**Background**

Drug-screening and genomics laboratories copy, dilute and reformat microplates all day. They need a bench-top automated liquid handler: a 96-channel pipetting robot with six plate positions, small enough to share a bench with other instruments. We expect to build 200 a year.

**Goals**

- Pipette 5 to 300 µl in all 96 channels at once, and draw 300 µl within 5 s.
- Reach all six plates, and all four quarter positions of 384-well plates.
- Bring each tip end within 0.5 mm of its well's centre.
- Go from any plate to any other within 20 s. This must hold with the sides open, since side guards are an option.
- Let the user exchange the pipetting head from the front without tools.
- Make 200 transfers a day, 250 days a year, for five years.

**Constraints**

- At most 750 mm wide, 620 mm deep, 760 mm high with any lid shut, and 75 kg.
- Plates to ANSI/SLAS: 127.76 x 85.48 mm, up to 45 mm tall and 0.5 kg each.
- Tips come in a stiff disposable carrier, 124 x 102 mm, 8 x 12 at 9 mm. Their flat rims measure 5.4 mm inside and 6.6 mm outside.
- A hand in the way of the tips or plates feels at most 100 N.
- A power cut neither drops the head nor releases the tips.
- A sideways push of 100 N at the top does not tip the machine.
- Indoor laboratory, with spilt aqueous buffers; wiped with detergent.
- Mains 100 to 240 V through an IEC C14 inlet, 200 W; RS-232 and USB; fill, wash and drain lines for an optional tip washer.
- The maker is an instrument firm with machining, sheet-metal, electronics and assembly departments. Outside suppliers cover moulding, casting, forming, grinding, springs and finishing.

# The design

**Six plates in 750 mm**

1. *Two levels.* Three columns on one level, with 12 mm rims, make a tray 433 mm wide. It must shift 281 mm to bring each column under a fixed head. With 25 mm of finger room at each end and 3 mm walls, that takes 770 mm, which is too wide. So two nests lie low in the centre, and two shelves of two nests each lie above them and part sideways. The machine becomes 680 mm wide.

2. *The plates move, the head only lifts.* A gantry would carry the 117 N lift and its column in two directions. Instead, a stage runs 128 mm front to back and selects the row: 122 mm of pitch plus the 384-well offsets. Each shelf has its own motor and 270 mm of travel, because both must clear the centre. Parked, the right shelf clears the lowered cage by about 5 mm.

3. *Room for tall plates.* The lower pockets' floor lies at 96 mm and the upper shelves' underside at 173 mm. A 45 mm plate keeps 32 mm of air.

4. *Sideways offsets for the lower nests.* A third sideways motor would serve only ±2.25 mm. The lower nests ride on a short rail against a spring of 6 to 11 N, and the last few millimetres of the left shelf's outward way draw them across. The shelf's drive gives 26 N.

5. *Plate location.* Each pocket has 0.5 mm of play, so a sprung acetal locator pushes the plate into the far corner with at least 6 N. Friction under 0.5 kg is about 1.5 N at a coefficient of 0.3. Along each wall only 0.7 of the push acts, so springs of 1.8 N would bring just 1.3 N. Those of 0.45 mm wire give 1.8 N/mm and are pressed in by at least 3.4 mm, which makes the 6 N. This leaves 0.7 × 6 × (0.8 − 0.3 × 1.2) = 1.8 N, as the acetal nose rubs at about 0.2 and so also presses the plate harder on the wall; seating the heaviest plates is to be tested.

6. *Stage drive.* The stage with shelves and plates is estimated at 14 kg, so 1 m/s² takes 14 N. A NEMA 23 stepper and a 20-tooth belt pulley have to give 26 N at 150 mm/s, which is to be tested at the 0.9 A that the driver is set to. The other 12 N is for the drag of four sealed carriages. Two posts carry the pull up through slots in the deck.

**Drawing 300 µl in 96 channels**

7. *4 mm pistons.* Their area is 12.57 mm², so 300 µl takes 23.9 mm and the 26 mm stroke holds 327 µl. A 3 mm piston would need 42 mm and make head and cage taller. One motor step moves 5 µm, or 0.063 µl: 1.3 % of the smallest dose.

8. *One central screw.* A 12 x 2 ball screw, driven 2:1 by a NEMA 17 motor, moves all pistons. It gives 750 N at 12 mm/s, or 7.8 N for each seal. At 90 % efficiency that takes 750 × 2 / (2π × 2 × 0.9) = 133 N mm from a 420 N mm motor. Screw life is (2400/750)³ × 10⁶ turns × 2 mm = 65 km. The duty is 250,000 × 2 × 24 mm = 12 km.

9. *Seals that stay put.* Each piston passes a 4 x 1.5 O-ring in a 6.5 x 1.9 mm seat, which gives 17 % squeeze and about 78 % fill. A plate above guides each piston with 0.03 mm of play.

**Holding 96 tips**

10. *Clamp, don't plunge.* Conical nozzles pushed into the tips at only 5 N each need 480 N through lift and stage. The lift gives 240 N. So the carrier is drawn up against a silicone pad, and the force stays inside the cage.

11. *Springs set the force.* Four springs of about 57 N/mm, compressed 4.3 mm, give close to 1000 N, or 10 N a tip. A pad 0.3 mm off size changes this by only 70 N.

12. *Eccentrics lift the carrier.* Their throw is 2 mm. The torque peaks near 1.3 N m, where 830 N acts on a lever of 1.5 mm; the drive gives 2.4 N m. Shut, the eccentrics stand at dead centre behind 30:1 worms, so the tips stay held without current. Two pins centre the carrier within 0.05 mm.

**A head above, perhaps a hand below**

13. *Lift.* Two rails on a 12 mm column plate guide it over 194 mm. Even with all 117 N placed at the head, 252 mm ahead of the screw that bears it, carriages 152 mm apart see 194 N a pair; each is rated 4.61 kN. A 12 x 10 ball screw moves it at 60 mm/s. Holding takes 117 × 10 / 2π = 186 N mm, and the spring-applied brake gives 1 N m.

14. *The lift only rests on its nut.* Two springs bear 76 N of the weight, so tips that meet a hand press with 41 N. The nut's plate then drops away and a switch opens the stop loop. After the full 12 mm the springs have relaxed and the force is 74 N.

15. *Stop loop.* The stop button, hood switch and crash switch stand in series. An open loop cuts motor power and sets the brake. Without side guards all axes run at half speed.

**Materials and making, at 200 a year**

- Base, column, stage and cage: aluminium 6061-T6 plate, milled, with reamed dowel holes. Base and column in steel would bring the machine to about 90 kg.
- Simple flat outlines, such as deck, slot rims, motor plates and check link: laser cut. Side channels and front angle: 5052-H32, which bends well.
- Covers, hood and tub: ABS, moulded, with 3 mm walls and 1° draft. Opening edges lean 3° where the mould's halves shut.
- Cylinder block: 96 bores and seal seats milled from one side.
- Pistons: 19,200 a year, so cold headed and ground.
- Eccentrics and hangers: steel C45. Locators: acetal. Window: acrylic.
- Bought: rails, screws, motors, gearboxes, bearings, belts, brake, 24 V 200 W supply, touch screen, switches, couplings and tip carriers.

**Cables and tubes**

- Three driver boards sit behind the column, on the stage and on the lift plate, so one 5 mm bus cable to each moving group replaces the motor leads. Each bus loop runs between two P-clips.
- Mains enters on the right and fluids on the left. A stainless guard walls off the tubes, and an 8 mm hole drains leaks.

**Assembly and service**

1. Glue the two slot rims to the deck. Fit feet, stage motor, deck, shuttle and belt to the base, then floor wings and rails.
2. Set the built stage on its carriages; add legs, belts, lower nests and shelves.
3. Build the column with screw, brake and lift plate on the bench, then bolt it on.
4. Dowel the finished cage to the lift.
5. Slide in the head and hang the tip frame on its springs.
6. Add side frames, electronics, hood, covers and tub. Once the tub's ends are on, screw the four outer feet into the floor wings. The tub's front slides onto two pins and takes four shoulder screws.
7. To change a head, open the clamp, bottom the pistons and undo two thumb screws and two knurled screws.

**Check against the brief**

- 5 to 300 µl: range met, 327 µl available; accuracy at 5 µl and seal drag to be tested.
- 300 µl within 5 s: met, 4.0 s at half speed.
- Six plates and four 384-well offsets: met. The stage's 128 mm cover 122 + 4.5 mm, and the lower nests' 6 mm cover the 4.5 mm sideways.
- Tips within 0.5 mm: to be tested, as belts and tip straightness add up.
- Plate to plate within 20 s: met. The longest case, lower to lower, takes 14.5 s at half speed, plus ramps.
- Head exchange without tools: met, with four screws turned by hand.
- Five years' duty: met for the piston screw; seals, belts and other wearing parts to be tested.
- Size: met, 680 x 556 x 684 mm. The open hood reaches about 780 mm.
- Mass: met by estimate, 66.8 kg.
- Plates 45 mm tall, with 0.5 kg a nest: height met, with 32 mm of air; seating at 0.5 kg to be tested.
- 100 N on a hand: met for the steady push of stage, shelves and descending tips, missed for the rising lift, to be tested for the blow. Stalled at 1.5 A, the stage's motor would give 900 N mm and pull 900 / 6.37 = 141 N. Its driver is therefore set to 0.9 A, for 141 × 0.9 / 1.5 = 85 N; whether 26 N remain at 150 mm/s is to be tested. A shelf's motor pulls 420 / 6.37 = 66 N. The tips press with at most 74 N if the lift stops within 12 mm, or 0.2 s at full speed. The moving mass adds a blow at first contact, also to be tested. Rising, the lift can press a hand against a side frame's lower edge with 900 × 2π / 10 − 117 = 448 N, so its upward current must be lowered or a switch must stop it there.
- Power cut: met. The brake's 1 N m exceeds the 0.19 N m that holds the head, and the shut eccentrics stand at dead centre.
- 100 N push at the top: met by estimate. With one shelf out and the other in, it takes about 130 N to rock the machine onto its outer feet.
- Supply and connections: met. The controller's 5 A fuse limits the load to 24 × 5 = 120 W of the 200 W; C14 inlet, RS-232, USB and three fluid couplings are drawn.
- Spills and detergent: to be tested, the latter on paint, ABS and acrylic. Bare, the deck's two slots would let liquid run to the belt, so rims 6 mm high stand round them. What drips straight into a slot leaves through an 8 mm hole in the belly plate.

Leaning on the tub: the base's four feet stand well inside it, and with them alone roughly 500 N on its end would tip the machine. Four outer feet under the floor wings, 280 mm from the middle, raise this to 655 × 280 / 60, or about 3 kN. The wings, 6 mm thick, then bend by 94² × (122,000 / 3 + 183,000 / 6) / (69,000 × 6,732) = 1.4 mm, at 82 MPa. The outer feet end 2 mm above the bench, as an uneven bench would otherwise bend the wings and the stage's rails with them.

Open weak spots: the hood needs a hand for its first 20°, which the buyer has yet to judge. Alcohol can craze the acrylic window; if the buyer uses any, the window must be polycarbonate.

design.py (build123d, millimetres) builds the pieces and their assembly, and ends with product, the parts list, where each made piece names the folder of its shop programs. Its other words: bodies: what moves as one, the first standing still; joins: how the copies of a body hold; joints: a tree, each at 0 in the pose drawn; stops: copies that meet at the end of a range; loops: pins that close a linkage; couples: gears, screws, belts and cables; followers: pushed along until they touch; springs: their two ends; cables: drawn only; order: each copy with the way it comes from, and how far; show: about six seconds of the product at work; along: threaded on before the wire is fixed; carries: the load of its use; yearly: how many are made in a year; spec: the ratings, loads, sizes and flows of such a product; drives: what moves each axis; tools: tool points with their payload. Part 1 of 5:

FILE: design.py
"""Bench-top 96-channel pipetting robot with a six-position stage. +x is its front, -y its left side."""

import math
from collections import defaultdict
from dataclasses import dataclass, replace
from functools import cache

from build123d import *


# ---------------------------------------------------------------- sizes (a pair is a span: from, to)
WALL, DRAFT = 3, 1
CORNER_R, SHUT_OFF = WALL / 2, 3  # inside corners; the lean of an opening's edges, along which the mould's halves shut
LEAN, SHUT = math.tan(math.radians(DRAFT)), math.tan(math.radians(SHUT_OFF))
HEIGHT, HOUSING_Y, COVER_RIM_Y, COVER_EDGE_R = 680, 197, 160.5, 5
SEAM_X, SEAM_GAP = 341.5, 1.5
COVER_LOW_Z, COVER_FOOT_X, COVER_KNEE_Z, OVERHANG_Z = 153, 127, 309, (347.5, 357)
# A side cover hangs in keyholes; a screw of the top panel ends just over one stud, whose narrow neck places the cover. Foam washers take up the rest
COVER_DROP, KEYHOLE, DATUM_NECK, COVER_PLAY, COVER_LOCK_AT = 8, (7.6, 12.4), 6.3, 1.2, (300, 656.5)
STUD_SHOULDER, FOAM_D, FOAM_T = 12, 16, 3
PIVOT_X, PIVOT_Z, PIVOT_D, KNEE_R = 41, 453, 11, 177
RECESS_DEPTH, RECESS_RIM, RECESS_FLOOR = 8, (30, 39, 173), (26.4, 28, 167.5)  # behind, above and round the pivot
ARM_HUB_R, ARM_R, ARM_ANGLE, ARM_Y, ARM_PAD_Y, ARM_PAD_Z = 26, 166.5, 48, (189.3, 200), 207, 345
ARM_INSERTS, ARM_PAD_R, ARM_PAD_EDGE_R = [(33, 319), (93, 319)], 8, 3
SHIELD_SWITCH_AT, SHIELD_SWITCH_POSTS = (80, 265), 25  # under the arm, where a side shield carries its magnet
HOOD_X, HOOD_APEX, HOOD_R, HOOD_EDGE_R = SEAM_X + SEAM_GAP, (453, 483), 405, 8
SCREEN_X, SCREEN_Z, SCREEN_WINDOW, SCREEN_HOLES = 441, 500, (154, 88), (190, 80)
HEAD_WAY_Y, HEAD_WAY_GAP = 121, 6  # the opening in the hood's underside
STOP_Y, STOP_HOLE = 150, 16.2  # the stop button, on the hood's crown beside the screen
HINGE_X, HINGE_Y, HINGE_Z, HINGE_LEAF, HINGE_SLOT, HOOD_OPENS = SEAM_X + SEAM_GAP / 2, 110, HEIGHT - 3, 13, 5, 80
# The gas spring lies at its dead centre when the hood is shut; a slotted link on the right ends the opening
STAY_FOOT, STAY_EYE, STAY_SPACER = (330, 532), (339, 646), 5
LINK_EYE, LINK_T, LINK_GAP, LINK_SPACER = (354, 618), 2, 0.5, 7  # the link runs between bracket and frame, at the roots of both its pins
HOOD_BRACKET_Y, HOOD_BRACKET_X, HOOD_BRACKET_Z, RIGHT_BRACKET_Y = (121, 131), (402, 420), 600, (135, 145)
TUB_Y, TUB_INNER_Y, TUB_LOW_Z, TUB_CORNER_R, TUB_CHAMFER, NOTCH_R = 340, 298, 14.5, 45, 15, 13
TUB_X, TUB_REAR_RIM, TUB_REAR_Z, TUB_FRONT_Z = (111, 456.5), 140, 260, 221.5
TUB_NOTCH_X, TUB_NOTCH_Z, TUB_RELIEF_X = (215, 422), (207.5, 107), (278, 400)  # the left notch is shallow, the right one deep
TUB_RISE, TUB_RISE_X = 11, (163, 484)  # the lower rim rises round the corners, behind and ahead of these
TAB_X, TAB_Z, TAB_Y = (442, 467), (103, 119), (298.5, 300)
FRONT_X, FRONT_RIM_X, FRONT_APEX_X, FRONT_R, FRONT_Z = 461, 511, 554, 1900, 220
WINDOW_X, WINDOW_Y, WINDOW_Z, WINDOW_EAR_Y, WINDOW_EAR_Z, SILL_Z = (518, 522), 196, (80, 219), 221, 205, 97
WINDOW_FLOAT = 1  # the window's four outer screws pass slots
BAR_PLATE_Y, BAR_PLATE_Z, BAR_PLATE_T = (-208, -188), (178, 208), 3
PANEL_X, PANEL_Y, PANEL_FLOOR_Y, PANEL_Z = (0.5, 113), 190, (174, 178), (47, 152.5)
PORT_X, PORT_Z, PORT_BAY = 68, (68, 101, 134), ((26, 98), (54, 150))
INLET_AT, SERIAL_AT, PUMP_AT, USB_AT = (55, 120), (89, 120), (52, 72), [(86, 88), (86, 67)]
INLET_TABS = [(-7, 0), (7, 0), (0, 8)]  # live, neutral and earth
INLET_BODY, BOOT_WALL, BOOT_GRIP = (27.2, 47.2), 1.5, 0.9  # the boot's collar is stretched by 5 % over the inlet's body
PLINTH_X, PLINTH_Y, PLINTH_Z, PANEL_EDGE_R = (0, 110), 200, 17, 6
FAN_AT, FAN_PITCH = (46, 55), 32
CORD_CENTRE, CORD_R, WALL_PLUG_AT = (460, 255), 178, (596, 112)
# Base and column
BASE_X, BASE_Y, BASE_Z, BASE_STEP_X = (2, 514), 186, (10, 25), 136
FEET = [(x, y) for x, half in ((45, 145), (450, 173)) for y in (-half, half)]  # at the base's side edges
WING_FEET, WING_FOOT_POST = [(155, -280), (499, -280)], 13  # as they lie on the left; they end 2 above the bench, and bear when someone leans on the tub
DECK_Y, DECK_Z, WING_X, WING_Y, WING_Z = 148, (25, 28), (140, 514), (148.5, 297), (25, 31)
CHANNEL_T, CHANNEL_TOP_Z, CHANNEL_TOP_Y, CHANNEL_FOOT_Y = 3, 90, 262, 274
FLANGE_HOLES, WEB_HOLE = [(409 + 25 * k, 272) for k in range(3)], (457, 56)  # as they lie on the right
ANGLE_X, ANGLE_TOP_Z, CORNER_X, LOCK_AT = (461, 509), 94, (504, 514), (485, 117)
# An upright in each post of the tub's front carries it up to its rim; the left one has the datum pin, the right one floats sideways
UPRIGHT_X, UPRIGHT_Y, UPRIGHT_Z, UPRIGHT_HALF, UPRIGHT_PIN, SHIELD_FLOAT = (CORNER_X[1], CORNER_X[1] + 8), 278, (30, 212), 17, (10, 61), 1.4
UPRIGHT_HOLES = [(0, 38), (0, 104), (-8, 200), (8, 200)]
# A splash guard walls the fluid lines in, and what leaks there runs out through the base
GUARD_X, GUARD_Z, GUARD_POSTS, GUARD_GAP, DRAIN_AT, DRAIN_D = 22, 238, 45, 0.3, (70, -130), 8
FRAME_Y, FRAME_X, FRAME_TOP_Z, FRAME_ARM_Z, COLUMN_X = (148, 158), (2, 338), 677, 362, (100, 112)
LEAF_Z = 674
BEAM_X, BEAM_Z, HINGE_BAR_X, HINGE_BAR_Z = (312, 338), (658, LEAF_Z), (346, 376), (662, LEAF_Z)
SHEET, TRAY_X, TRAY_Z = 2, 34, (240, 520)
SUPPLY_AT, CONTROLLER_AT, COLUMN_DRIVER_AT = (75, 385), (-68, 445), (-70, 305)
DRIVER_SIZE, CONTROLLER_SIZE, BOARD_T, BOARD_LIFT, BOARD_EDGE = (90, 60), (130, 110), 1.6, 6, 4.5
DRIVER_PLUGS = {"bus": (0, -23), "home 1": (-26, -23), "home 2": (26, -23), "motor 1": (-20, 23), "motor 2": (20, 23)}
CONTROLLER_PLUGS = {"power": (-57, 0), "column": (-38, -47), "brake": (-8, -47), "stage": (30, -47), "serial": (55, -28), "pump": (55, -37),
                    "cage": (-38, 47), "reader": (-15, 47), "screen": (1, 47), "hood": (16, 47), "fan": (47, 47), "usb": (30, 27),
                    "crash": (-34, 33), "stop": (-10, 36), "right shield": (1, 36), "left shield": (12, 36)}
# Miniature profile rail 15
RAIL_PITCH, RAIL_H, RAIL_SEAT, BLOCK_H, BLOCK_L, BLOCK_HOLES = 40, 10, 5.5, 16, 42.1, (20, 25)
# Stage
HEAD_X, ROW_PITCH, STAGE_TRAVEL, WELL_STEP = 318, 122, (-3, 125), 2.25  # every nest reaches the four offsets of a 384-well plate, ANSI/SLAS 4-2004
STAGE_X, STAGE_Y, STAGE_Z = (156, 357), 281, (WING_Z[1] + BLOCK_H, WING_Z[1] + BLOCK_H + 20)
STAGE_RAIL_X, STAGE_RAIL_Y, STAGE_RAIL_L, STAGE_BLOCKS_X = 280, 262, 280, (182, 262)
STAGE_MOTOR_X, STAGE_IDLER_X, STAGE_BELT_Y, MOUNT_T = 61, 449, -14, 8
POST_X, POST_Y, POST_D, SLOT_W, SHUTTLE_Z = 294, 40, 12, 15, (19.5, 24.5)
SLOT_RIM_T, SLOT_RIM_H = 4, 6  # the rims keep what is spilt on the deck out of its slots
BELT_RISE, PULLEY_RISE, BELT_RUN, CLAMP_SCREW, CLAMP_H = 9, 11.5, 6.5, 11.5, 7.5  # GT2 belts on 20 teeth
STAGE_DRIVER_AT, RIBBON_X, RIBBON_Y = (320, -212), (330, 356), (-150, -72)
LID_SIZE, LID_POSTS, LID_SKIRT, THIN_SHEET = (70, 96), 25, 9, 1.5  # the roof over the stage's driver board
# Shelves and nests; the pockets take an ANSI/SLAS 1-2004 microplate of 127.76 x 85.48
POCKET, POCKET_DEPTH, POCKET_LEAD, RELIEF_D, NEST_T = (86, 128.3), 3, 1.5, 7, 12
SHELF_X, SHELF_TOP_Z, LOWER_TOP_Z, LOWER_X, LOWER_Y = (STAGE_X[0] - BLOCK_H, STAGE_X[1] + BLOCK_H), 185, 99, (141, 368), 76
LEFT_AT, LEFT_Y, RIGHT_AT, RIGHT_POCKET_Y, RIGHT_Y, PARK_Y, INMOST_Y = -135, (-217, -59), 44, 33, (-50, 120), 220, 50
SHELF_RAIL_Z, SHELF_RAIL_L, LEG_T, LEG_FOOT, LEG_TOP = 59.5, 510, 5, 13, (18, 74)
DOWEL_FLOAT = 0.5  # of the two dowels at a leg's top, and at the column's foot, one stands in a slot
SHELF_BELT_X, SHELF_MOTOR_Y, SHELF_IDLER_Y, SHELF_POSTS, ARM_Z = 225, 112, -260, 20, (79.5, 85.5)
MOTOR_PLATE_T, MOTOR_PLATE_POSTS, ARM_HALF, BUFFER_D, BUFFER_GAP = 5, 28, 12, 15, 1
# A sprung locator pushes each plate into the far corner. Spans run along the diagonal, from the pocket's corner
LOCATOR_HEAD, LOCATOR_H, LOCATOR_TANG, TANG_W, TANG_H, LOCATOR_STROKE = (-11, 3.5), 6, (-4.5, 3.5), 6, 4.6, 2.9
LOCATOR_RECESS, LOCATOR_SCREW_AT, LOCATOR_SHOULDER, LOCATOR_PLAY, SPRING_SEAT = (-11.5, 4.5), -0.5, 4, 0.2, 1
# The lower nests ride on a rail against a spring; the last few millimetres of the left shelf's way out draw them across
LOWER_AT, LOWER_STROKE, NEST_RAIL_L, NEST_BLOCKS_Y, NEST_PIN_AT = WELL_STEP + 0.5, 6, 140, 42, (243.5, -10)
DRAW_BAR_X, FINGER_X, FINGER_W = (236, 250), 216, 8
LOCATOR_SPRING = {"wire": 0.45, "outer": 3.5, "active_coils": 7, "free_length": 11, "fitted_length": LOCATOR_TANG[0] + SPRING_SEAT - LOCATOR_RECESS[0]}  # 5.4 to 10.7 N, and at least 6 on a seated plate
NEST_SPRING = {"wire": 0.7, "outer": 6, "active_coils": 14, "free_length": 28, "fitted_length": 22}  # 6 to 11 N
# Lift
LIFT_TRAVEL, LIFT_RAIL_Y, LIFT_RAIL_Z, LIFT_RAIL_L, LIFT_BLOCKS_Z = (-193, 1), 65, 378, 400, (398, 550)
LIFT_X, LIFT_Z = (COLUMN_X[1] + BLOCK_H, COLUMN_X[1] + BLOCK_H + 12), (366, 572)
SCREW_X, BRACKET_X, BRACKET_Y, NUT_Z, LIFT_LEAD = 66, (38, COLUMN_X[0]), 32, (440, 470), 10
FIXED_Z, STEADY_Z, LIFT_MOTOR_Z, BEARING_PAIR, CAP_T = (478, 498), (195, 215), (547, 557), 16, 3
BEARING_PROUD, OVERTRAVEL = 0.3, 0.6  # a pair stands proud of its seat, so that the cap clamps it; room before a hard stop
APRON_Y, APRON_Z, APRON_POSTS = 45, (236, 388), 8  # it keeps fingers out of the column's window
# The lift only rests on its nut's plate, which is free to centre itself on the screw. Two springs bear 76 N of its 117, so the tips
# press only with the rest; the plate then drops away on its two screws, and the crash switch opens the stop loop
NUT_PLATE_Z, NUT_PLATE_Y, NUT_HALF, NUT_WING_X, NUT_FLOAT, NUT_DROP = (NUT_Z[0] - 8, NUT_Z[0]), 46, 21, COLUMN_X[0] - 2, 0.5, 12
NUT_GUIDE_Y, RELIEF_Y, CRASH_SWITCH_X, CRASH_PRESS, CRASH_LOOP = 38, 23, 82, 1.85, ((50, 463), (-95, 370))
RELIEF_SPRING = {"wire": 1.2, "outer": 13.2, "active_coils": 9, "free_length": 54, "fitted_length": 26}  # 38 N
# Microswitch V3, as sold: its plunger's place and free height, from the body's middle
V3_BODY, V3_HOLES, V3_PLUNGER, V3_STROKE, V3_TAB = (27.8, 15.9, 10.3), [(-11.1, 5.15), (11.1, -5.15)], (6.3, 10.75), 2.2, (4.8, 0.5, 8)
# Cage, piston drive and magazine clamp
CAGE_Y, CAGE_FRONT_X, COVER_PLATE_X, COVER_PLATE_Z = (94, 104), 378, 215, (510, 530)
HEAD_HALF, HEAD_Y, HEAD_RAIL_Z, TONGUE_Y, TONGUE_Z = 45, 62, (366, 394), 70, (376, 386)
ROD_X, ROD_Y, ROD_SEAT = HEAD_X - 36, 79, 7
DRIVE_Y, DRIVE_Z, YOKE_TOP_Z, YOKE_Y, PISTON_TRAVEL, PISTON_LEAD = 65, (411, 427), 476, (24, 33), (-1, 26), 2
PISTON_BELT_C, PISTON_POSTS = 69.7, 45
WORM_Z, WORM_OFFSET, WORM_Y, WORM_RATIO, THROW = 450, 25, 80, 30, 2
CLAMP_BELT_Z, CLAMP_BELT_L, TENSIONER_SLOT, TENSIONER_POST, WASHER_T = 488, 370, (HEAD_X + 30, HEAD_X + 62), 12, 1.2
ECCENTRIC_HUB, ECCENTRIC_COLLAR, ECCENTRIC_PIN, ECCENTRIC_BORE = (16, 10.5), (8, 0.8), (6, 6), (8.02, 7)  # across, long
ROLLER_D, ROLLER_FIT, ROLLER_POCKET = 19, 0.006, 7  # a bearing 626, pressed on the pin (k5) and shut in by the hanger
HANGER_Y, HANGER_GUIDES_Z, HANGER_HALF, HANGER_BRIDGE, HANGER_BAR, PLAIN_WASHER_T = (105.8, 115.8), (380, 415), (9, 17), 7, 8, 1.6
MAGAZINE_FRAME_Z, LEDGE_Z, LEDGE_Y, WORM_SPIGOT = (338, 358), 345, 55, 24
# The frame hangs on four springs, which give way once the tips are on the pad: 1000 N, and 70 more or less for each 0.3 of pad or tip
CLAMP_SPRING_X, CLAMP_GIVE = 39, 0.7
CLAMP_SPRING = {"wire": 2.2, "outer": 11.6, "active_coils": 5, "free_length": 24, "fitted_length": 19.7}  # 210 to 250 N
MAGAZINE_X, MAGAZINE_Z, MAGAZINE_PLAY, PULL_TAB = (HEAD_X - 42, HEAD_X + 60), (336, 354), 0.2, (22, 40, 3)
CENTRING_Y, CENTRING_LEAD, CENTRING_PLAY = 58, 1, 0.1  # two pins of the head enter the magazine as it is clamped, and centre it
PLUNGER_X, PLUNGER_L, PLUNGER_BALL, PLUNGER_STROKE, DETENT_R, DETENT_DEPTH, DETENT_AHEAD = HEAD_X + 54, 9, 2.5, 0.8, 2.6, 0.7, 0.7
# Head for 96 x 300 microlitres
CHANNEL_PITCH, ROWS, COLUMNS, PISTON_D, PISTON_L, PISTON_HEAD, PISTON_POINT = 9, 8, 12, 4, 41, (6, 2), (3.2, 1)
TIP_Z, PAD_Z, BLOCK_Z, SEAL_PLATE_Z, PISTON_PLATE_Z = 290, (357, 360), (360, 396), (396, 400), (401, 407)
SEAL_SEAT, CYLINDER, OUTLET_D, KEEPER_Y = (6.5, 1.9), (4.2, 31.5), 1.5, 60  # 17 % squeeze, 78 % fill; the seat is dry and the piston greased, so the ring stays put
GUIDE_PLAY, KEEPER_LOCK_Y = 0.03, 45
PISTON_END_PLAY = 0.06  # over a piston's ground head; the drive takes it up before each stroke
PAD_SQUEEZE, TONGUE_PLAY, KEEPER_PLAY = 0.45, (0.2, 0.1), 0.08  # 96 rims take about 1000 N to press so far into 30 Shore A; play at the side and underneath
# A head goes in with its pistons bottomed and the drive at its lowest; flares, ramps and chamfers find the rest
FLARE, DRIVE_LEAD, KEEPER_LEAD, BOW_PITCH, BOW_H, BOW_D, STRIP_T = (8, 2), 1.5, 1.2, 88, 33, 8, 4
# Cable loops: where each runs through its two clips
STAGE_LOOP, BUS_LOOP_X, READER_LOOP_X, LOOP_TOP_Z, SCREEN_LOOP_Y, STOP_LOOP_Y = ((290, -72), (250, -112)), (180, 230), (202, 252), 648, 6.5, 40

XP, XN, YP, YN, ZP, ZN = (1, 0, 0), (-1, 0, 0), (0, 1, 0), (0, -1, 0), (0, 0, 1), (0, 0, -1)
SIDES = (-1, 1)
CUT = Mode.SUBTRACT
PITCH, SHOULDER_THREAD = {3: 0.5, 4: 0.7, 5: 0.8, 6: 1}, {3: 5, 4: 8, 5: 9.5}
CLEARANCE = {3: 3.4, 4: 4.5, 5: 5.5, 6: 6.6}
COUNTERBORE = {3: 6.5, 4: 8, 5: 10, 6: 11}
CLINCH_HOLE, STANDOFF_HOLE, CLIP_T, CLIP_GRIP = 5.4, 4.2, 1.2, 2.6
DOWEL_FIT, REAMING_STOCK = 0.02, 0.2  # a dowel's hole is reamed so much under size where it is pressed, and so much over in the other piece
CAP, BUTTON, SUNK, SHOULDER, THUMB, KNURLED = "Cap screw", "Button screw", "Countersunk screw", "Shoulder screw", "Thumb screw", "Knurled screw"


def mid(span):
    return (span[0] + span[1]) / 2


def size(span):
    return span[1] - span[0]


def about(centre, half):
    return centre - half, centre + half


def both(half):
    return -half, half


def left(span):
    return -span[1], -span[0]


def corners(a, b):
    return [(i * a / 2, j * b / 2) for i in SIDES for j in SIDES]


def ring(d, angles):
    return [(d / 2 * math.cos(math.radians(a)), d / 2 * math.sin(math.radians(a))) for a in angles]


def rail_holes(length):
    count = int((length - 12) // RAIL_PITCH) + 1
    return [(k - (count - 1) / 2) * RAIL_PITCH for k in range(count)]


def board_holes(outline):
    return corners(outline[0] - 2 * BOARD_EDGE, outline[1] - 2 * BOARD_EDGE)


def opposite(x, y, z):
    """The like point of the right shelf's drive: half a turn about the stage's centre."""
    return 2 * mid(STAGE_X) - x, -y, z


def place(point, way=ZP, x_dir=None):
    return Plane(origin=point, z_dir=way, x_dir=x_dir or (YP if way[0] else XP)).location


# ---------------------------------------------------------------- screw patterns
@dataclass
class Screws:
    """Like screws that point along way. spots lie on the tapped face; the heads bear grip above it, sunk below the surface."""
    kind: str
    d: int
    length: float
    way: tuple
    grip: float
    spots: list
    sunk: float = 0

    def seats(self, rise=None):
        back = -Vector(self.way)
        return [place(Vector(s) + back * (self.grip if rise is None else rise), tuple(back)) for s in self.spots]


def pair(kind, d, length, way, grip, spots, sunk=0):
    """The pattern given for the left side, and its mirror image."""
    return [Screws(kind, d, length, (way[0], way[1] * k, way[2]), grip, [(x, y * k, z) for x, y, z in spots], sunk) for k in (1, -1)]


def twin(kind, d, length, way, grip, spots, sunk=0):
    """The pattern given for the rear of the stage, and the like one at its front."""
    return [Screws(kind, d, length, way, grip, spots, sunk), Screws(kind, d, length, (-way[0], -way[1], way[2]), grip, [opposite(*s) for s in spots], sunk)]


def sensor_screws(centre, way, along, under=0):
    return Screws(CAP, 3, {0: 12, 3: 16, 5: 20, 25: 40}[under], way, 8 + under, [tuple(Vector(centre) + Vector(along) * 8 * k) for k in SIDES])


@dataclass
class Dowels:
    """Like pins, pressed in along way. spots lie on the face that holds them, and they stand proud of it."""
    d: int
    length: float
    way: tuple
    proud: float
    spots: list

    def seats(self, rise=0):
        back = -Vector(self.way)
        return [place(Vector(s) + back * rise, tuple(back)) for s in self.spots]

    def both_sides(self):
        return [self, replace(self, way=(self.way[0], -self.way[1], self.way[2]), spots=[(x, -y, z) for x, y, z in self.spots])]


@dataclass
class Clip:
    """A P-clip for a cable of diameter d over the point at of a face; its screw lies toward tab, and passes a sheet under it."""
    d: int
    at: tuple
    up: tuple
    tab: tuple
    under: float = 0

    @property
    def eye(self):
        return tuple(Vector(self.at) + Vector(self.up) * (self.d / 2 + CLIP_T))

    @property
    def screw(self):
        spot = Vector(self.at) + Vector(self.tab) * (self.d / 2 + 8) - Vector(self.up) * self.under
        return Screws(BUTTON, 4, 12 if self.under else 8, tuple(-v for v in self.up), CLIP_GRIP + self.under, [tuple(spot)])


CHANNEL_X, CHANNEL_WALL_Y = mid(WING_X), WING_Y[1] - CHANNEL_T
ANGLE_Z = WING_Z[1] + CHANNEL_T
CHANNEL_FOLD = [(-CHANNEL_TOP_Y, CHANNEL_TOP_Z), (-WING_Y[1], CHANNEL_TOP_Z), (-WING_Y[1], WING_Z[1]), (-CHANNEL_FOOT_Y, WING_Z[1])]
ANGLE_FOLD = [(ANGLE_X[0], WING_Z[1]), (ANGLE_X[1], WING_Z[1]), (ANGLE_X[1], ANGLE_TOP_Z)]
TRAY_FOLD = [(TRAY_X - 24, -FRAME_Y[0]), (TRAY_X + SHEET, -FRAME_Y[0]), (TRAY_X + SHEET, FRAME_Y[0]), (TRAY_X - 24, FRAME_Y[0])]
LID_Z = STAGE_Z[1] + BOARD_LIFT + BOARD_T + LID_POSTS + THIN_SHEET
LID_FOLD = [(STAGE_DRIVER_AT[0] + k * LID_SIZE[0] / 2, LID_Z - drop) for k, drop in ((1, LID_SKIRT), (1, 0), (-1, 0), (-1, LID_SKIRT))]
APRON_X = (LIFT_X[0] - APRON_POSTS - THIN_SHEET, LIFT_X[0] - APRON_POSTS)
GUARD_Y = GUARD_POSTS + THIN_SHEET - FRAME_Y[0]
GUARD_FOLD = [(COLUMN_X[0] - GUARD_GAP, GUARD_Y), (GUARD_X, GUARD_Y), (GUARD_X, GUARD_GAP - FRAME_Y[0])]
SHELF_Z = (SHELF_TOP_Z - NEST_T, SHELF_TOP_Z)
LOWER_Z = (LOWER_TOP_Z - NEST_T, LOWER_TOP_Z)
DRAW_BAR_Z = (STAGE_Z[1] + BLOCK_H, LOWER_Z[0])
ROWS_X = (HEAD_X - ROW_PITCH, HEAD_X)
HEAD_SPAN = about(HEAD_X, HEAD_HALF)
CHANNELS = [(HEAD_X + (i - (ROWS - 1) / 2) * CHANNEL_PITCH, (j - (COLUMNS - 1) / 2) * CHANNEL_PITCH) for i in range(ROWS) for j in range(COLUMNS)]
STAGE_MOTOR_AT = (STAGE_MOTOR_X, STAGE_BELT_Y, BASE_Z[1] + MOUNT_T)
SHELF_MOTOR_AT = (SHELF_BELT_X, SHELF_MOTOR_Y, STAGE_Z[1] + SHELF_POSTS + MOTOR_PLATE_T)
LIFT_MOTOR_AT = (SCREW_X, 0, LIFT_MOTOR_Z[1])
PISTON_MOTOR_AT = (HEAD_X - PISTON_BELT_C, 0, COVER_PLATE_Z[1] + PISTON_POSTS + MOTOR_PLATE_T)
CLAMP_MOTOR_AT = (HEAD_X + WORM_OFFSET, -WORM_Y, COVER_PLATE_Z[1] + MOTOR_PLATE_T)
CAGE_DRIVER_Z, COVER_PLATE_Y, HANGER_TOP_Z = 502, CAGE_Y[1] + 2, WORM_Z + THROW + ROLLER_D / 2 + HANGER_BRIDGE
HANGER_BAR_Z = (MAGAZINE_FRAME_Z[1] + CLAMP_GIVE, MAGAZINE_FRAME_Z[1] + CLAMP_GIVE + HANGER_BAR)
TENSIONER_REACH = math.sqrt(((CLAMP_BELT_L - 40) / 2 - WORM_Y) ** 2 - WORM_Y**2)  # three wheels of 20 teeth
TENSIONER_X = HEAD_X + WORM_OFFSET + TENSIONER_REACH
CRASH_SWITCH_AT = place((CRASH_SWITCH_X, -NUT_PLATE_Y, NUT_Z[0] + V3_PLUNGER[1] - CRASH_PRESS), YN, XN)
FOOT_Y = (LEFT_AT - LEG_FOOT, RIGHT_AT + LEG_FOOT)
BUFFER_Y = PARK_Y + LEG_FOOT + BLOCK_L / 2 + BUFFER_GAP + BUFFER_D / 2  # a carriage meets its buffer at the rail's end
STAGE_BUFFERS = [(x, y * BUFFER_Y, SHELF_RAIL_Z) for x in STAGE_X for y in SIDES]
PISTON_BUFFERS = [(HEAD_X, y * 27, COVER_PLATE_Z[0]) for y in SIDES]
LOCATORS = [[Pos(x - POCKET[0] / 2, y + side * POCKET[1] / 2, z) * Rot(0, 0, -45 * side) for x in ROWS_X]
            for y, side, z in ((LEFT_AT, 1, SHELF_TOP_Z), (RIGHT_POCKET_Y, -1, SHELF_TOP_Z), (LOWER_AT, -1, LOWER_TOP_Z))]  # left, right and lower nests
NEST_SPRING_Y = (NEST_PIN_AT[1] + 3, NEST_PIN_AT[1] + 3 + NEST_SPRING["fitted_length"])
FLANGE_Z, RECESS_Y = (LEDGE_Z, MAGAZINE_Z[1]), HEAD_Y + MAGAZINE_PLAY
DETENT_Y = HEAD_Y - DETENT_DEPTH + DETENT_R
NEMA17, NEMA23 = corners(31, 31), corners(47.14, 47.14)
WORM_HOLES = [(x, z) for x in (-15, 33) for z in (-16, 16)]
LIFT_NUT_HOLES, PISTON_NUT_HOLES, CAP_HOLES, BRAKE_HOLES = ring(32, (45, 135, 225, 315)), ring(29, (60, 120, 240, 300)), ring(36, (45, 135, 225, 315)), ring(48, (0, 120, 240))
TUBE_HOLES = [(-115, 208 + 9 * k) for k in range(3)]
STAGE_CABLE_HOLE, LIFT_CABLE_HOLE, STAGE_FEED_HOLE, FRAME_CABLE_HOLE = (-75, 38), (-20, 640), (308, -142), (20, 545)

# Set screws, shoulder screws and the screws on moving bodies go in with medium threadlocker.
BELLY_SCREWS = Screws(BUTTON, 4, 8, ZP, 1.5, [(x, y, BASE_Z[0]) for x in (124, 470) for y in both(62)] + [(20, 0, BASE_Z[0])])
DECK_SCREWS = Screws(BUTTON, 4, 10, ZN, size(DECK_Z), [(x, y, BASE_Z[1]) for x in (128, 300, 480) for y in both(137)])
STAGE_IDLER_SCREW = Screws(BUTTON, 4, 8, ZN, size(DECK_Z), [(STAGE_IDLER_X, STAGE_BELT_Y, DECK_Z[0])])
MOUNT_SCREWS = Screws(CAP, 5, 16, ZN, MOUNT_T, [(STAGE_MOTOR_X + x, STAGE_BELT_Y + y, BASE_Z[1]) for x, y in corners(40, 78)])
STAGE_MOTOR_SCREWS = Screws(CAP, 5, 12, ZN, 5, [(STAGE_MOTOR_X + x, STAGE_BELT_Y + y, STAGE_MOTOR_AT[2]) for x, y in NEMA23])
WING_SCREWS = pair(CAP, 5, 20, ZP, size(BASE_Z), [(x, -168, WING_Z[0]) for x in (160, 270, 370, 490)])
STAGE_RAIL_SCREWS = pair(CAP, 3, 10, ZN, RAIL_SEAT, [(STAGE_RAIL_X + s, -STAGE_RAIL_Y, WING_Z[1]) for s in rail_holes(STAGE_RAIL_L)])
CHANNEL_SCREWS = pair(BUTTON, 4, 12, ZP, size(WING_Z), [(CHANNEL_X + 75 * k, -285, WING_Z[1]) for k in range(-2, 3)])
ANGLE_SCREWS = pair(BUTTON, 4, 12, ZP, size(WING_Z), [(480, -235, WING_Z[1])])
LOCK_SCREW = Screws(THUMB, 4, 16, ZN, ANGLE_Z - BASE_Z[1], [(*LOCK_AT, BASE_Z[1])])
CORNER_SCREWS = pair(BUTTON, 4, 10, YP, CHANNEL_T, [(mid(CORNER_X), -CHANNEL_WALL_Y, z) for z in (45, 68)])
CORNER_TOP_SCREWS = pair(SUNK, 3, 8, ZN, CHANNEL_T, [(mid(CORNER_X), -y, CHANNEL_TOP_Z - CHANNEL_T) for y in (267, 276)])
TUB_SCREWS = pair(BUTTON, 4, 10, YN, CHANNEL_T, [(CHANNEL_X + s, -WING_Y[1], z) for s in (-117, -39, 39, 117) for z in (42, 79)])
SHIELD_SCREWS = pair(SHOULDER, 5, 10, XP, size(CORNER_X), [(CORNER_X[1], -UPRIGHT_Y, z) for z in (52, 74)])
UPRIGHT_SCREWS = pair(BUTTON, 4, 12, XP, size(UPRIGHT_X) - 3, [(UPRIGHT_X[1], y - UPRIGHT_Y, z) for y, z in UPRIGHT_HOLES], 3)
GUARD_SCREWS = Screws(CAP, 5, 55, YN, GUARD_POSTS + THIN_SHEET, [(x, -FRAME_Y[0], z) for x, z in ((58, 44), (40, 215))])
WINDOW_SCREWS = Screws(BUTTON, 4, 16, XP, WINDOW_X[1] - FRONT_RIM_X - 2.5, [(WINDOW_X[1], y, z) for y in both(213) for z in (125, 190)] + [(WINDOW_X[1], y, SILL_Z - 10) for y in (-96, 0, 96)], 2.5)
BAR_PLATE_SCREWS = Screws(SUNK, 3, 8, XP, BAR_PLATE_T, [(FRONT_RIM_X, BAR_PLATE_Y[0] + 5, z) for z in about(mid(BAR_PLATE_Z), 10)])
TAB_SCREW = Screws(BUTTON, 4, 8, YP, size(TAB_Y), [(TAB_X[0] + 8, TAB_Y[1], mid(TAB_Z))])
FRAME_FOOT_SCREWS = pair(CAP, 5, 25, ZP, size(BASE_Z), [(x, -mid(FRAME_Y), BASE_Z[1]) for x in (22, 76)])
COLUMN_FOOT_SCREWS = Screws(CAP, 6, 30, ZP, size(BASE_Z), [(mid(COLUMN_X), y, BASE_Z[1]) for y in (-136, -110, 110, 136)])
COLUMN_SCREWS = pair(CAP, 6, 25, YP, size(FRAME_Y), [(mid(COLUMN_X), -FRAME_Y[0], z) for z in (190, 330, 470, 610)])
PLINTH_SCREWS = pair(CAP, 5, 20, YN, size(FRAME_Y), [(x, -FRAME_Y[1], 36) for x in (40, 91)])
PANEL_SCREWS = pair(CAP, 4, 35, YP, 27.5, [(13, -FRAME_Y[1], 67), (107, -FRAME_Y[1], 140)], 4.5)
INLET_SCREWS = Screws(SUNK, 3, 8, YN, 3, [(INLET_AT[0] + s, PANEL_FLOOR_Y[1], INLET_AT[1]) for s in both(20)])
SOCKET_SCREWS = Screws(BUTTON, 3, 6, YN, 1, [(SERIAL_AT[0], PANEL_FLOOR_Y[1], SERIAL_AT[1] + s) for s in both(12.5)] + [(PUMP_AT[0] + s, PANEL_FLOOR_Y[1], PUMP_AT[1]) for s in both(16.65)])
REAR_SCREWS = pair(BUTTON, 4, 10, XP, SHEET, [(FRAME_X[0], -mid(FRAME_Y), z) for z in (100, 260, 430, 600)])
TOP_SCREWS = pair(SUNK, 3, 10, ZN, HEIGHT - FRAME_TOP_Z, [(x, -mid(FRAME_Y), FRAME_TOP_Z) for x in (30, 165)])
COVER_LOCKS = pair(SUNK, 3, 20, ZN, HEIGHT - FRAME_TOP_Z, [(COVER_LOCK_AT[0], -mid(FRAME_Y), FRAME_TOP_Z)])
BEAM_SCREWS = pair(BUTTON, 4, 20, YP, size(FRAME_Y), [(mid(BEAM_X) + s, -FRAME_Y[0], mid(BEAM_Z)) for s in both(6)])
FAN_SCREWS = Screws(BUTTON, 3, 20, ZN, 14, [(FAN_AT[0] + x, FAN_AT[1] + y, FRAME_TOP_Z - 10) for x, y in corners(FAN_PITCH, FAN_PITCH)])
COVER_STUDS = pair(SHOULDER, 5, STUD_SHOULDER, YN, STUD_SHOULDER, [(x, -FRAME_Y[0] - STUD_SHOULDER, z) for x, z in (COVER_LOCK_AT, (78, 640), (78, 175), (165, 375))])
ARM_SCREWS = pair(BUTTON, 4, 8, YN, 1.2, [(PIVOT_X, RECESS_DEPTH + WALL + 0.3 - HOUSING_Y, PIVOT_Z)])
TRAY_SCREWS = pair(BUTTON, 4, 10, YN, SHEET, [(TRAY_X - 14, -FRAME_Y[0], z) for z in (TRAY_Z[0] + 18, TRAY_Z[1] - 13)])
SUPPLY_SCREWS = Screws(BUTTON, 4, 6, XN, SHEET + 0.5, [(TRAY_X, SUPPLY_AT[0] + y, SUPPLY_AT[1] + z) for y, z in corners(50, 150)])  # on washers: 4 may enter the supply at most
# Earth studs: the paint is masked under each lug
PANEL_EARTH = Screws(BUTTON, 4, 10, YN, size(PANEL_FLOOR_Y), [(33, PANEL_FLOOR_Y[0], 90)])
TRAY_EARTH = Screws(BUTTON, 4, 8, XN, SHEET, [(TRAY_X, 115, 254)])
REAR_EARTH = Screws(BUTTON, 4, 8, XP, SHEET, [(SHEET, 138, 190)])
ANGLE_EARTH = Screws(BUTTON, 4, 16, ZP, ANGLE_Z - WING_Z[0], [(480, -215, ANGLE_Z)])
SILL_EARTH = Screws(BUTTON, 3, 6, YP, 0.8, [(mid((FRONT_RIM_X, WINDOW_X[0])), -WINDOW_Y, SILL_Z - 9)])
CONTROLLER_SCREWS = Screws(CAP, 3, 8, XP, BOARD_T, [(TRAY_X - BOARD_LIFT, CONTROLLER_AT[0] + y, CONTROLLER_AT[1] + z) for y, z in board_holes(CONTROLLER_SIZE)])
COLUMN_DRIVER_SCREWS = Screws(CAP, 3, 8, XP, BOARD_T, [(TRAY_X - BOARD_LIFT, COLUMN_DRIVER_AT[0] + y, COLUMN_DRIVER_AT[1] + z) for y, z in board_holes(DRIVER_SIZE)])
STAGE_DRIVER_SCREWS = Screws(CAP, 3, 40, ZN, LID_Z - STAGE_Z[1], [(STAGE_DRIVER_AT[0] + x, STAGE_DRIVER_AT[1] + y, STAGE_Z[1]) for y, x in board_holes(DRIVER_SIZE)])
CAGE_DRIVER_SCREWS = Screws(CAP, 3, 12, XN, BOARD_LIFT + BOARD_T, [(LIFT_X[1], y, CAGE_DRIVER_Z + z) for y, z in board_holes(DRIVER_SIZE)])
TUBE_BLOCK_SCREWS = Screws(CAP, 3, 16, XN, 11, [(COLUMN_X[1], y, TUBE_HOLES[1][1]) for y in about(TUBE_HOLES[1][0], 11)], 4)
FIXED_LEAF_SCREWS = Screws(SUNK, 3, 8, ZN, 2, [(HINGE_X - HINGE_LEAF, y + s, LEAF_Z) for y in both(HINGE_Y) for s in both(15)])
HOOD_LEAF_SCREWS = Screws(SUNK, 3, 8, ZN, 2, [(HINGE_X + HINGE_LEAF, y + s, LEAF_Z) for y in both(HINGE_Y) for s in both(15)])
HINGE_BAR_SCREWS = Screws(CAP, 4, 30, XP, 23, [(HINGE_BAR_X[1], y, mid(HINGE_BAR_Z)) for y in (-HINGE_Y, -40, 40, HINGE_Y)], 7)
BRACKETS_Y = (-mid(HOOD_BRACKET_Y), mid(RIGHT_BRACKET_Y))
BRACKET_TOP_SCREWS = [Screws(CAP, 4, 16, ZN, 7.5, [(x, y, HINGE_BAR_Z[0]) for x in (362, 371)], 4.5) for y in BRACKETS_Y]
BRACKET_FOOT_SCREWS = Screws(CAP, 4, 25, XP, size(HOOD_BRACKET_X), [(HOOD_BRACKET_X[1], y, HOOD_BRACKET_Z) for y in BRACKETS_Y])
STAY_FOOT_SCREW = Screws(SHOULDER, 5, 12, YN, 12, [(STAY_FOOT[0], -FRAME_Y[0], STAY_FOOT[1])])
LINK_FOOT_SCREW = Screws(SHOULDER, 5, 10, YP, 10, [(STAY_FOOT[0], FRAME_Y[0], STAY_FOOT[1])])
STAY_EYE_SCREW = Screws(SHOULDER, 5, 12, YP, 12, [(STAY_EYE[0], -HOOD_BRACKET_Y[1], STAY_EYE[1])])
LINK_EYE_SCREW = Screws(SHOULDER, 5, 10, YN, 10, [(LINK_EYE[0], RIGHT_BRACKET_Y[1], LINK_EYE[1])])
SCREEN_SCREWS = Screws(BUTTON, 4, 8, XP, 2, [(SCREEN_X - 6, y, SCREEN_Z + z) for y, z in corners(*SCREEN_HOLES)])

SHUTTLE_SCREWS = Screws(SUNK, 4, 12, ZP, size(SHUTTLE_Z), [(POST_X, y, SHUTTLE_Z[1]) for y in both(POST_Y)])
POST_SCREWS = Screws(CAP, 4, 16, ZN, 8, [(POST_X, y, STAGE_Z[0]) for y in both(POST_Y)], 12)
SHUTTLE_CLAMP_SCREWS = Screws(SUNK, 3, 12, ZP, CLAMP_H, [(x, STAGE_BELT_Y + CLAMP_SCREW, SHUTTLE_Z[0]) for x in about(POST_X, 6)])
STAGE_BLOCK_SCREWS = pair(CAP, 3, 12, ZN, 8.5, [(x + a, b - STAGE_RAIL_Y, STAGE_Z[0]) for x in STAGE_BLOCKS_X for a, b in corners(*BLOCK_HOLES)], 11.5)
SHELF_RAIL_SCREWS = twin(CAP, 3, 10, XP, RAIL_SEAT, [(STAGE_X[0], s, SHELF_RAIL_Z) for s in rail_holes(SHELF_RAIL_L)])
SHELF_IDLER_SCREWS = twin(CAP, 4, 16, ZP, 11, [(SHELF_BELT_X, SHELF_IDLER_Y, STAGE_Z[1])], 9)
SHELF_POST_SCREWS = twin(CAP, 5, 35, ZN, SHELF_POSTS + MOTOR_PLATE_T, [(x, SHELF_MOTOR_Y, STAGE_Z[1]) for x in about(SHELF_BELT_X, MOTOR_PLATE_POSTS)])
SHELF_MOTOR_SCREWS = twin(CAP, 3, 8, ZP, MOTOR_PLATE_T, [(SHELF_BELT_X + x, SHELF_MOTOR_Y + y, SHELF_MOTOR_AT[2]) for x, y in NEMA17])
NEST_RAIL_SCREWS = Screws(CAP, 3, 10, ZN, RAIL_SEAT, [(mid(STAGE_X), s, STAGE_Z[1]) for s in rail_holes(NEST_RAIL_L)])
LOWER_SCREWS = Screws(CAP, 3, 16, ZN, LOWER_TOP_Z - DRAW_BAR_Z[0] - 3.5, [(mid(STAGE_X) + b, LOWER_AT + y + a, DRAW_BAR_Z[0]) for y in both(NEST_BLOCKS_Y) for a, b in corners(*BLOCK_HOLES)], 3.5)
LEG_BLOCK_SCREWS = [[Screws(BUTTON, 3, 8, way, LEG_T, [(x, y + a, SHELF_RAIL_Z + b) for a, b in corners(*BLOCK_HOLES)]) for x, way in zip(SHELF_X, (XP, XN))] for y in FOOT_Y]
LEG_TOP_SCREWS = [[Screws(BUTTON, 3, 12, way, LEG_T, [(x, y + side * (mid(LEG_TOP) + s), mid(SHELF_Z) - 1) for s in (-12, 0, 12)]) for x, way in zip(SHELF_X, (XP, XN))] for y, side in ((LEFT_AT, -1), (RIGHT_AT, 1))]
BELT_ARM_SCREWS = [Screws(BUTTON, 3, 12, way, LEG_T, [(x, y + s, mid(ARM_Z)) for s in both(6)]) for x, way, y in zip(SHELF_X, (XP, XN), FOOT_Y)]
CLAMP_X = (SHELF_BELT_X - CLAMP_SCREW, opposite(SHELF_BELT_X - CLAMP_SCREW, 0, 0)[0])
BELT_CLAMP_SCREWS = [Screws(SUNK, 3, 12, ZN, size(ARM_Z), [(x, y + s, ARM_Z[0]) for s in both(6)]) for x, y in zip(CLAMP_X, FOOT_Y)]
LOCATOR_SCREW = Screws(SHOULDER, 3, LOCATOR_SHOULDER, ZP, LOCATOR_SHOULDER, [(LOCATOR_SCREW_AT, 0, -TANG_H)])
WELL_Z = SHELF_Z[0] + 3
DATUM_SCREWS = [Screws(SUNK, 3, 8, ZN, 0, [(186, -119, SHELF_TOP_Z - POCKET_DEPTH)]), Screws(BUTTON, 3, 4, ZN, 0, [(312, -185, WELL_Z)])]

LIFT_RAIL_SCREWS = pair(CAP, 3, 10, XN, RAIL_SEAT, [(COLUMN_X[1], -LIFT_RAIL_Y, LIFT_RAIL_Z + s) for s in rail_holes(LIFT_RAIL_L)])
LIFT_BLOCK_SCREWS = pair(CAP, 3, 12, XN, 8.5, [(LIFT_X[0], b - LIFT_RAIL_Y, z + a) for z in LIFT_BLOCKS_Z for a, b in corners(*BLOCK_HOLES)], 3.5)
FIXED_SCREWS, STEADY_SCREWS, MOTOR_SHELF_SCREWS = (Screws(CAP, 5, 20, XN, size(COLUMN_X), [(COLUMN_X[0], y, mid(z)) for y in both(12)]) for z in (FIXED_Z, STEADY_Z, LIFT_MOTOR_Z))
LIFT_CAP_SCREWS = Screws(CAP, 3, 8, ZN, CAP_T + BEARING_PROUD, [(SCREW_X + x, y, FIXED_Z[1]) for x, y in CAP_HOLES])
BRAKE_SCREWS = Screws(CAP, 3, 35, ZP, 29, [(SCREW_X + x, y, STEADY_Z[0]) for x, y in BRAKE_HOLES])
LIFT_MOTOR_SCREWS = Screws(CAP, 5, 12, ZN, 5, [(SCREW_X + x, y, LIFT_MOTOR_Z[1]) for x, y in NEMA23])

LIFT_NUT_SCREWS = Screws(CAP, 4, 16, ZP, 10, [(SCREW_X + x, y, NUT_PLATE_Z[0]) for x, y in LIFT_NUT_HOLES])
NUT_GUIDES = Screws(SHOULDER, 5, size(NUT_PLATE_Z) + NUT_DROP, ZP, size(NUT_PLATE_Z) + NUT_DROP, [(SCREW_X, y, NUT_Z[0]) for y in both(NUT_GUIDE_Y)])
CRASH_SCREWS = Screws(CAP, 3, 16, YP, V3_BODY[2], [tuple((CRASH_SWITCH_AT * Pos(*p)).position) for p in V3_HOLES])
NUT_BRACKET_SCREWS = Screws(CAP, 6, 25, XN, size(LIFT_X), [(LIFT_X[0], y, mid(NUT_Z)) for y in both(12)])
APRON_SCREWS = Screws(BUTTON, 4, 16, XP, THIN_SHEET + APRON_POSTS, [(LIFT_X[0], y, z) for y in both(APRON_Y - 12) for z in (APRON_Z[1] - 6, APRON_Z[1] - 16)])
CAGE_SCREWS = pair(CAP, 5, 20, YP, size(CAGE_Y), [(mid(LIFT_X), -CAGE_Y[0], z) for z in (425, 460, 495)])
COVER_PLATE_SCREWS = pair(CAP, 5, 25, ZN, 14, [(x, -mid(CAGE_Y), COVER_PLATE_Z[0]) for x in (228, 305, 370)], 6)
HEAD_RAIL_SCREWS = pair(CAP, 5, 20, YP, size(CAGE_Y), [(HEAD_X + x, -CAGE_Y[0], mid(HEAD_RAIL_Z)) for x in (-27, -15, 15, 27)])
WORM_SCREWS = pair(SUNK, 4, 16, YP, size(CAGE_Y), [(HEAD_X + x, -CAGE_Y[0], WORM_Z + z) for x, z in WORM_HOLES])
HANGER_GUIDES = pair(SHOULDER, 5, 12, YP, 12, [(HEAD_X, -CAGE_Y[1], z) for z in HANGER_GUIDES_Z])
HANGER_SCREWS = pair(SHOULDER, 5, 30, ZN, 30, [(x, -mid(HANGER_Y), MAGAZINE_FRAME_Z[1]) for x in about(HEAD_X, CLAMP_SPRING_X)])
TENSIONER_SCREW = Screws(CAP, 4, 40, ZN, size(COVER_PLATE_Z) + 2 * WASHER_T + TENSIONER_POST, [(TENSIONER_X, 0, COVER_PLATE_Z[0] - WASHER_T - TENSIONER_POST)])
PISTON_CAP_SCREWS = Screws(CAP, 3, 8, ZN, CAP_T + BEARING_PROUD, [(HEAD_X + x, y, COVER_PLATE_Z[1]) for x, y in CAP_HOLES])
PISTON_NUT_SCREWS = Screws(BUTTON, 3, 12, ZN, 5, [(HEAD_X + x, y, YOKE_TOP_Z) for x, y in PISTON_NUT_HOLES])
YOKE_SCREWS = Screws(CAP, 5, 20, ZP, 10, [(HEAD_X, y, DRIVE_Z[1]) for y in both(YOKE_Y[0] - 6)], 6)
CLAW_SCREWS = pair(CAP, 3, 25, ZN, size(DRIVE_Z), [(x, -KEEPER_Y - 2, DRIVE_Z[0]) for x in about(HEAD_X, 14)])
PISTON_POST_SCREWS = Screws(CAP, 5, 60, ZN, PISTON_POSTS + MOTOR_PLATE_T, [(PISTON_MOTOR_AT[0], y, COVER_PLATE_Z[1]) for y in both(MOTOR_PLATE_POSTS)])
PISTON_MOTOR_SCREWS = Screws(CAP, 3, 8, ZP, MOTOR_PLATE_T, [(PISTON_MOTOR_AT[0] + x, y, PISTON_MOTOR_AT[2]) for x, y in NEMA17])
CLAMP_MOTOR_SCREWS = Screws(CAP, 3, 8, ZP, MOTOR_PLATE_T, [(CLAMP_MOTOR_AT[0] + x, CLAMP_MOTOR_AT[1] + y, CLAMP_MOTOR_AT[2]) for x, y in NEMA17])
CLAMP_PLATE_SCREWS = Screws(CAP, 5, 16, ZN, MOTOR_PLATE_T, [(x, CLAMP_MOTOR_AT[1], COVER_PLATE_Z[1]) for x in about(CLAMP_MOTOR_AT[0], MOTOR_PLATE_POSTS)])
HEAD_CORNERS = [(HEAD_X + x, y) for x in both(40) for y in (-48, -16, 16, 48)]
SEAL_SCREWS = Screws(SUNK, 3, 10, ZN, size(SEAL_PLATE_Z), [(x, y, BLOCK_Z[1]) for x, y in HEAD_CORNERS])
KEEPER_SCREWS = Screws(SUNK, 3, 10, ZN, DRIVE_Z[0] - PISTON_PLATE_Z[1], [(x, y, PISTON_PLATE_Z[1]) for x, y in HEAD_CORNERS])
BOW_SCREWS = Screws(SUNK, 4, 12, XP, STRIP_T, [(HEAD_SPAN[1] + STRIP_T, y, mid(HEAD_RAIL_Z)) for y in both(BOW_PITCH / 2)])
HANDLE_SCREWS = Screws(BUTTON, 4, 10, XN, STRIP_T, [(HEAD_SPAN[1], y, mid(HEAD_RAIL_Z)) for y in both(TONGUE_Y - 10)])
HEAD_LOCKS = Screws(THUMB, 4, 10, XN, STRIP_T, [(HEAD_SPAN[1], y, mid(HEAD_RAIL_Z)) for y in both(82)])
KEEPER_LOCKS = Screws(KNURLED, 4, 25, ZN, DRIVE_Z[1] - PISTON_PLATE_Z[1], [(HEAD_X, y, PISTON_PLATE_Z[1]) for y in both(KEEPER_LOCK_Y)])  # in line with the seals' drag
READER_POST, TAG_Y = 6, -45  # the tag faces the reader's coil from 4.5 mm
READER_SCREW = Screws(BUTTON, 4, 16, XP, READER_POST + 4, [(HEAD_SPAN[0], -82, mid(HEAD_RAIL_Z))])
# Each home switch stands about 5 from its target: the edge of a window in the stage plate, the belt arms, the lift plate's top edge,
# the yoke with the pistons drawn up, and the top of the right hanger with the clamp shut. The last two look out of their side.
STAGE_HOME = sensor_screws((320, 205, WING_Z[1]), ZN, XP, 3)
SHELF_HOMES = [sensor_screws(p, ZN, XP) for p in ((182, -PARK_Y - LEG_FOOT, STAGE_Z[1]), opposite(182, -PARK_Y - LEG_FOOT, STAGE_Z[1]))]
LIFT_HOME = sensor_screws((COLUMN_X[1], 0, LIFT_Z[1] - 4), XN, YP, 3)
PISTON_HOME = sensor_screws((HEAD_X - 9, -YOKE_Y[1] - 10, COVER_PLATE_Z[0]), ZP, XN, 5)
CLAMP_HOME = sensor_screws((HEAD_X + HANGER_HALF[1] + 10, CAGE_Y[1], HANGER_TOP_Z - 0.3), YN, ZN)
HOOD_SWITCH = sensor_screws((FRAME_X[1] - 7, FRAME_Y[0], FRAME_ARM_Z + 16), YP, ZP)
SHIELD_SWITCHES = [sensor_screws((SHIELD_SWITCH_AT[0], k * FRAME_Y[1], SHIELD_SWITCH_AT[1]), (0, -k, 0), XN, SHIELD_SWITCH_POSTS) for k in SIDES]
DECK_CLIP, STAGE_CLIP = Clip(5, (*STAGE_LOOP[0], DECK_Z[1]), ZP, YN, size(DECK_Z)), Clip(5, (*STAGE_LOOP[1], STAGE_Z[0]), ZN, YP)
FRAME_CLIPS = [Clip(d, (x[0], FRAME_Y[0], LOOP_TOP_Z), YN, XP) for d, x in ((5, BUS_LOOP_X), (3, READER_LOOP_X))]
CAGE_CLIPS = [Clip(d, (x[1], COVER_PLATE_Y, mid(COVER_PLATE_Z)), YP, XP) for d, x in ((5, BUS_LOOP_X), (3, READER_LOOP_X))]
NUT_CLIP, COLUMN_CLIP = Clip(3, (CRASH_LOOP[0][0], -NUT_PLATE_Y, CRASH_LOOP[0][1]), YN, XP), Clip(3, (COLUMN_X[0], *CRASH_LOOP[1]), XN, YN)
BEAM_CLIPS = [Clip(d, (BEAM_X[0] + 8, y, BEAM_Z[0]), ZN, tab) for d, y, tab in ((4, -SCREEN_LOOP_Y, YN), (4, SCREEN_LOOP_Y, YP), (3, STOP_LOOP_Y, YP))]

# Dowels fix every joint from the nests to the tips. The rails, and the plates on their carriages, are pushed against two pins and then screwed down;
# of each pair of rails the left one is the master.
RAIL_EDGE, BLOCK_EDGE, PIN_RISE = 7.5 + 1.5, 16 + 1.5, 3.5  # from a rail's centre line to a pin of 3; such a pin passes under the carriages
COLUMN_DOWELS = Dowels(4, 16, ZP, 7, [(mid(COLUMN_X), y, BASE_Z[1]) for y in both(123)])
WING_DOWELS = Dowels(4, 16, ZN, 5.5, [(x, -168, BASE_Z[1]) for x in (190, 340)]).both_sides()
STAGE_RAIL_DOWELS = Dowels(3, 10, ZN, PIN_RISE, [(x, RAIL_EDGE - STAGE_RAIL_Y, WING_Z[1]) for x in (160, 360)])
STAGE_DOWELS = Dowels(3, 10, ZP, PIN_RISE, [(x, BLOCK_EDGE - STAGE_RAIL_Y, STAGE_Z[0]) for x in STAGE_BLOCKS_X])
SHELF_RAIL_DOWELS = [Dowels(3, 10, way, PIN_RISE, [(x, y, SHELF_RAIL_Z - RAIL_EDGE) for y in both(220)]) for x, way in zip(STAGE_X, (XP, XN))]
LEG_FOOT_DOWELS = [[Dowels(3, 10, way, 10 - LEG_T, [(x, y + s, SHELF_RAIL_Z + BLOCK_EDGE) for s in both(10)]) for x, way in zip(SHELF_X, (XN, XP))] for y in FOOT_Y]
LEG_TOP_DOWELS = [[Dowels(3, 10, s.way, LEG_T, [(s.spots[1][0], y, s.spots[1][2]) for y in about(s.spots[1][1], 22)]) for s in legs] for legs in LEG_TOP_SCREWS]
NEST_RAIL_DOWELS = Dowels(3, 10, ZN, PIN_RISE, [(mid(STAGE_X) + RAIL_EDGE, y, STAGE_Z[1]) for y in both(55)])
NEST_DOWELS = Dowels(3, 12, ZP, 7, [(mid(STAGE_X) + BLOCK_EDGE, y, LOWER_Z[0]) for y in about(LOWER_AT, NEST_BLOCKS_Y)])
NEST_PIN = Dowels(6, 40, ZN, 26, [(*NEST_PIN_AT, STAGE_Z[1])])  # the spring's abutment, and both stops
LIFT_RAIL_DOWELS = Dowels(3, 10, XN, PIN_RISE, [(COLUMN_X[1], RAIL_EDGE - LIFT_RAIL_Y, z) for z in about(LIFT_RAIL_Z, 180)])
LIFT_DOWELS = Dowels(3, 10, XP, PIN_RISE, [(LIFT_X[0], BLOCK_EDGE - LIFT_RAIL_Y, z) for z in LIFT_BLOCKS_Z])
CAGE_DOWELS = Dowels(4, 24, YP, 16, [(mid(LIFT_X), -CAGE_Y[0], z) for z in (406, 504)]).both_sides()  # they stand out, to be drawn
HEAD_RAIL_DOWELS = Dowels(4, 16, YP, 9, [(x, -CAGE_Y[0], HEAD_RAIL_Z[0] + 5) for x in about(HEAD_X, 38)]).both_sides()
SEAL_DOWELS = Dowels(3, 10, ZN, PIN_RISE, [(HEAD_X + 40 * k, 32 * k, BLOCK_Z[1]) for k in SIDES])
CENTRING_PINS = Dowels(3, 16, ZP, 8.9, [(HEAD_X, y, BLOCK_Z[0]) for y in both(CENTRING_Y)])
SHIELD_DOWELS = Dowels(4, 20, XN, 10, [(CORNER_X[1], UPRIGHT_PIN[0] - UPRIGHT_Y, UPRIGHT_PIN[1])]).both_sides()  # the tub's front slides onto these and rests there


# ---------------------------------------------------------------- features, added to the part that is being built
PLANES = {"x": Plane.YZ, "y": Plane.XZ, "z": Plane.XY}
WAYS = {"x": XP, "y": YP, "z": ZP}


def sketch_plane(axis, at):
    return PLANES[axis].offset(-at if axis == "y" else at)


def outline(axis, at, points):
    """A polygon square to axis; a third number rounds that corner."""
    with BuildSketch(sketch_plane(axis, at)) as shape:
        Polygon(*[p[:2] for p in points], align=None)
        for r in {p[2] for p in points if len(p) > 2 and p[2]}:
            fillet([shape.vertices().sort_by_distance((*p[:2], 0))[0] for p in points if p[2:] == (r,)], r)
    return shape.sketch


def prism(axis, span, points, mode=Mode.ADD):
    extrude(outline(axis, span[0], points), amount=size(span), dir=WAYS[axis], mode=mode)


def box_points(a, b, r=0):
    return [(a[0], b[0], r), (a[1], b[0], r), (a[1], b[1], r), (a[0], b[1], r)]


def block(x, y, z, r=0, axis="z", mode=Mode.ADD):
    span, a, b = {"x": (x, y, z), "y": (y, x, z), "z": (z, x, y)}[axis]
    prism(axis, span, box_points(a, b, r), mode)


def mirrored(points):
    """A half outline, closed by its image across the first axis."""
    return points + [(p[0], -p[1], *p[2:]) for p in reversed(points)]


def slots(axis, span, centres, length, width, angle=0):
    with BuildSketch(sketch_plane(axis, span[0])) as shape:
        with Locations(*centres):
            SlotOverall(length, width, rotation=angle)
    extrude(shape.sketch, amount=size(span), dir=WAYS[axis], mode=CUT)


def turned(profile, places=(Location(),), mode=Mode.ADD):
    """A profile of (radius, height) revolved about the z of each place."""
    solid = Solid.revolve(Face(Wire.make_polygon([(r, 0, z) for r, z in profile])), 360, Axis.Z)
    add([solid.moved(p) for p in places], mode=mode)


def rounds(axis, span, centres, d, mode=CUT):
    with BuildSketch(sketch_plane(axis, span[0])) as shape:
        with Locations(*centres):
            Circle(d / 2)
    extrude(shape.sketch, amount=size(span), dir=WAYS[axis], mode=mode)


def seat(places, d, depth, lead=0.5):
    """A bore with a lead-in, down from each place."""
    turned([(0, 0), (d / 2 + lead, 0), (d / 2, -lead), (d / 2, -depth), (0, -depth)], places, CUT)
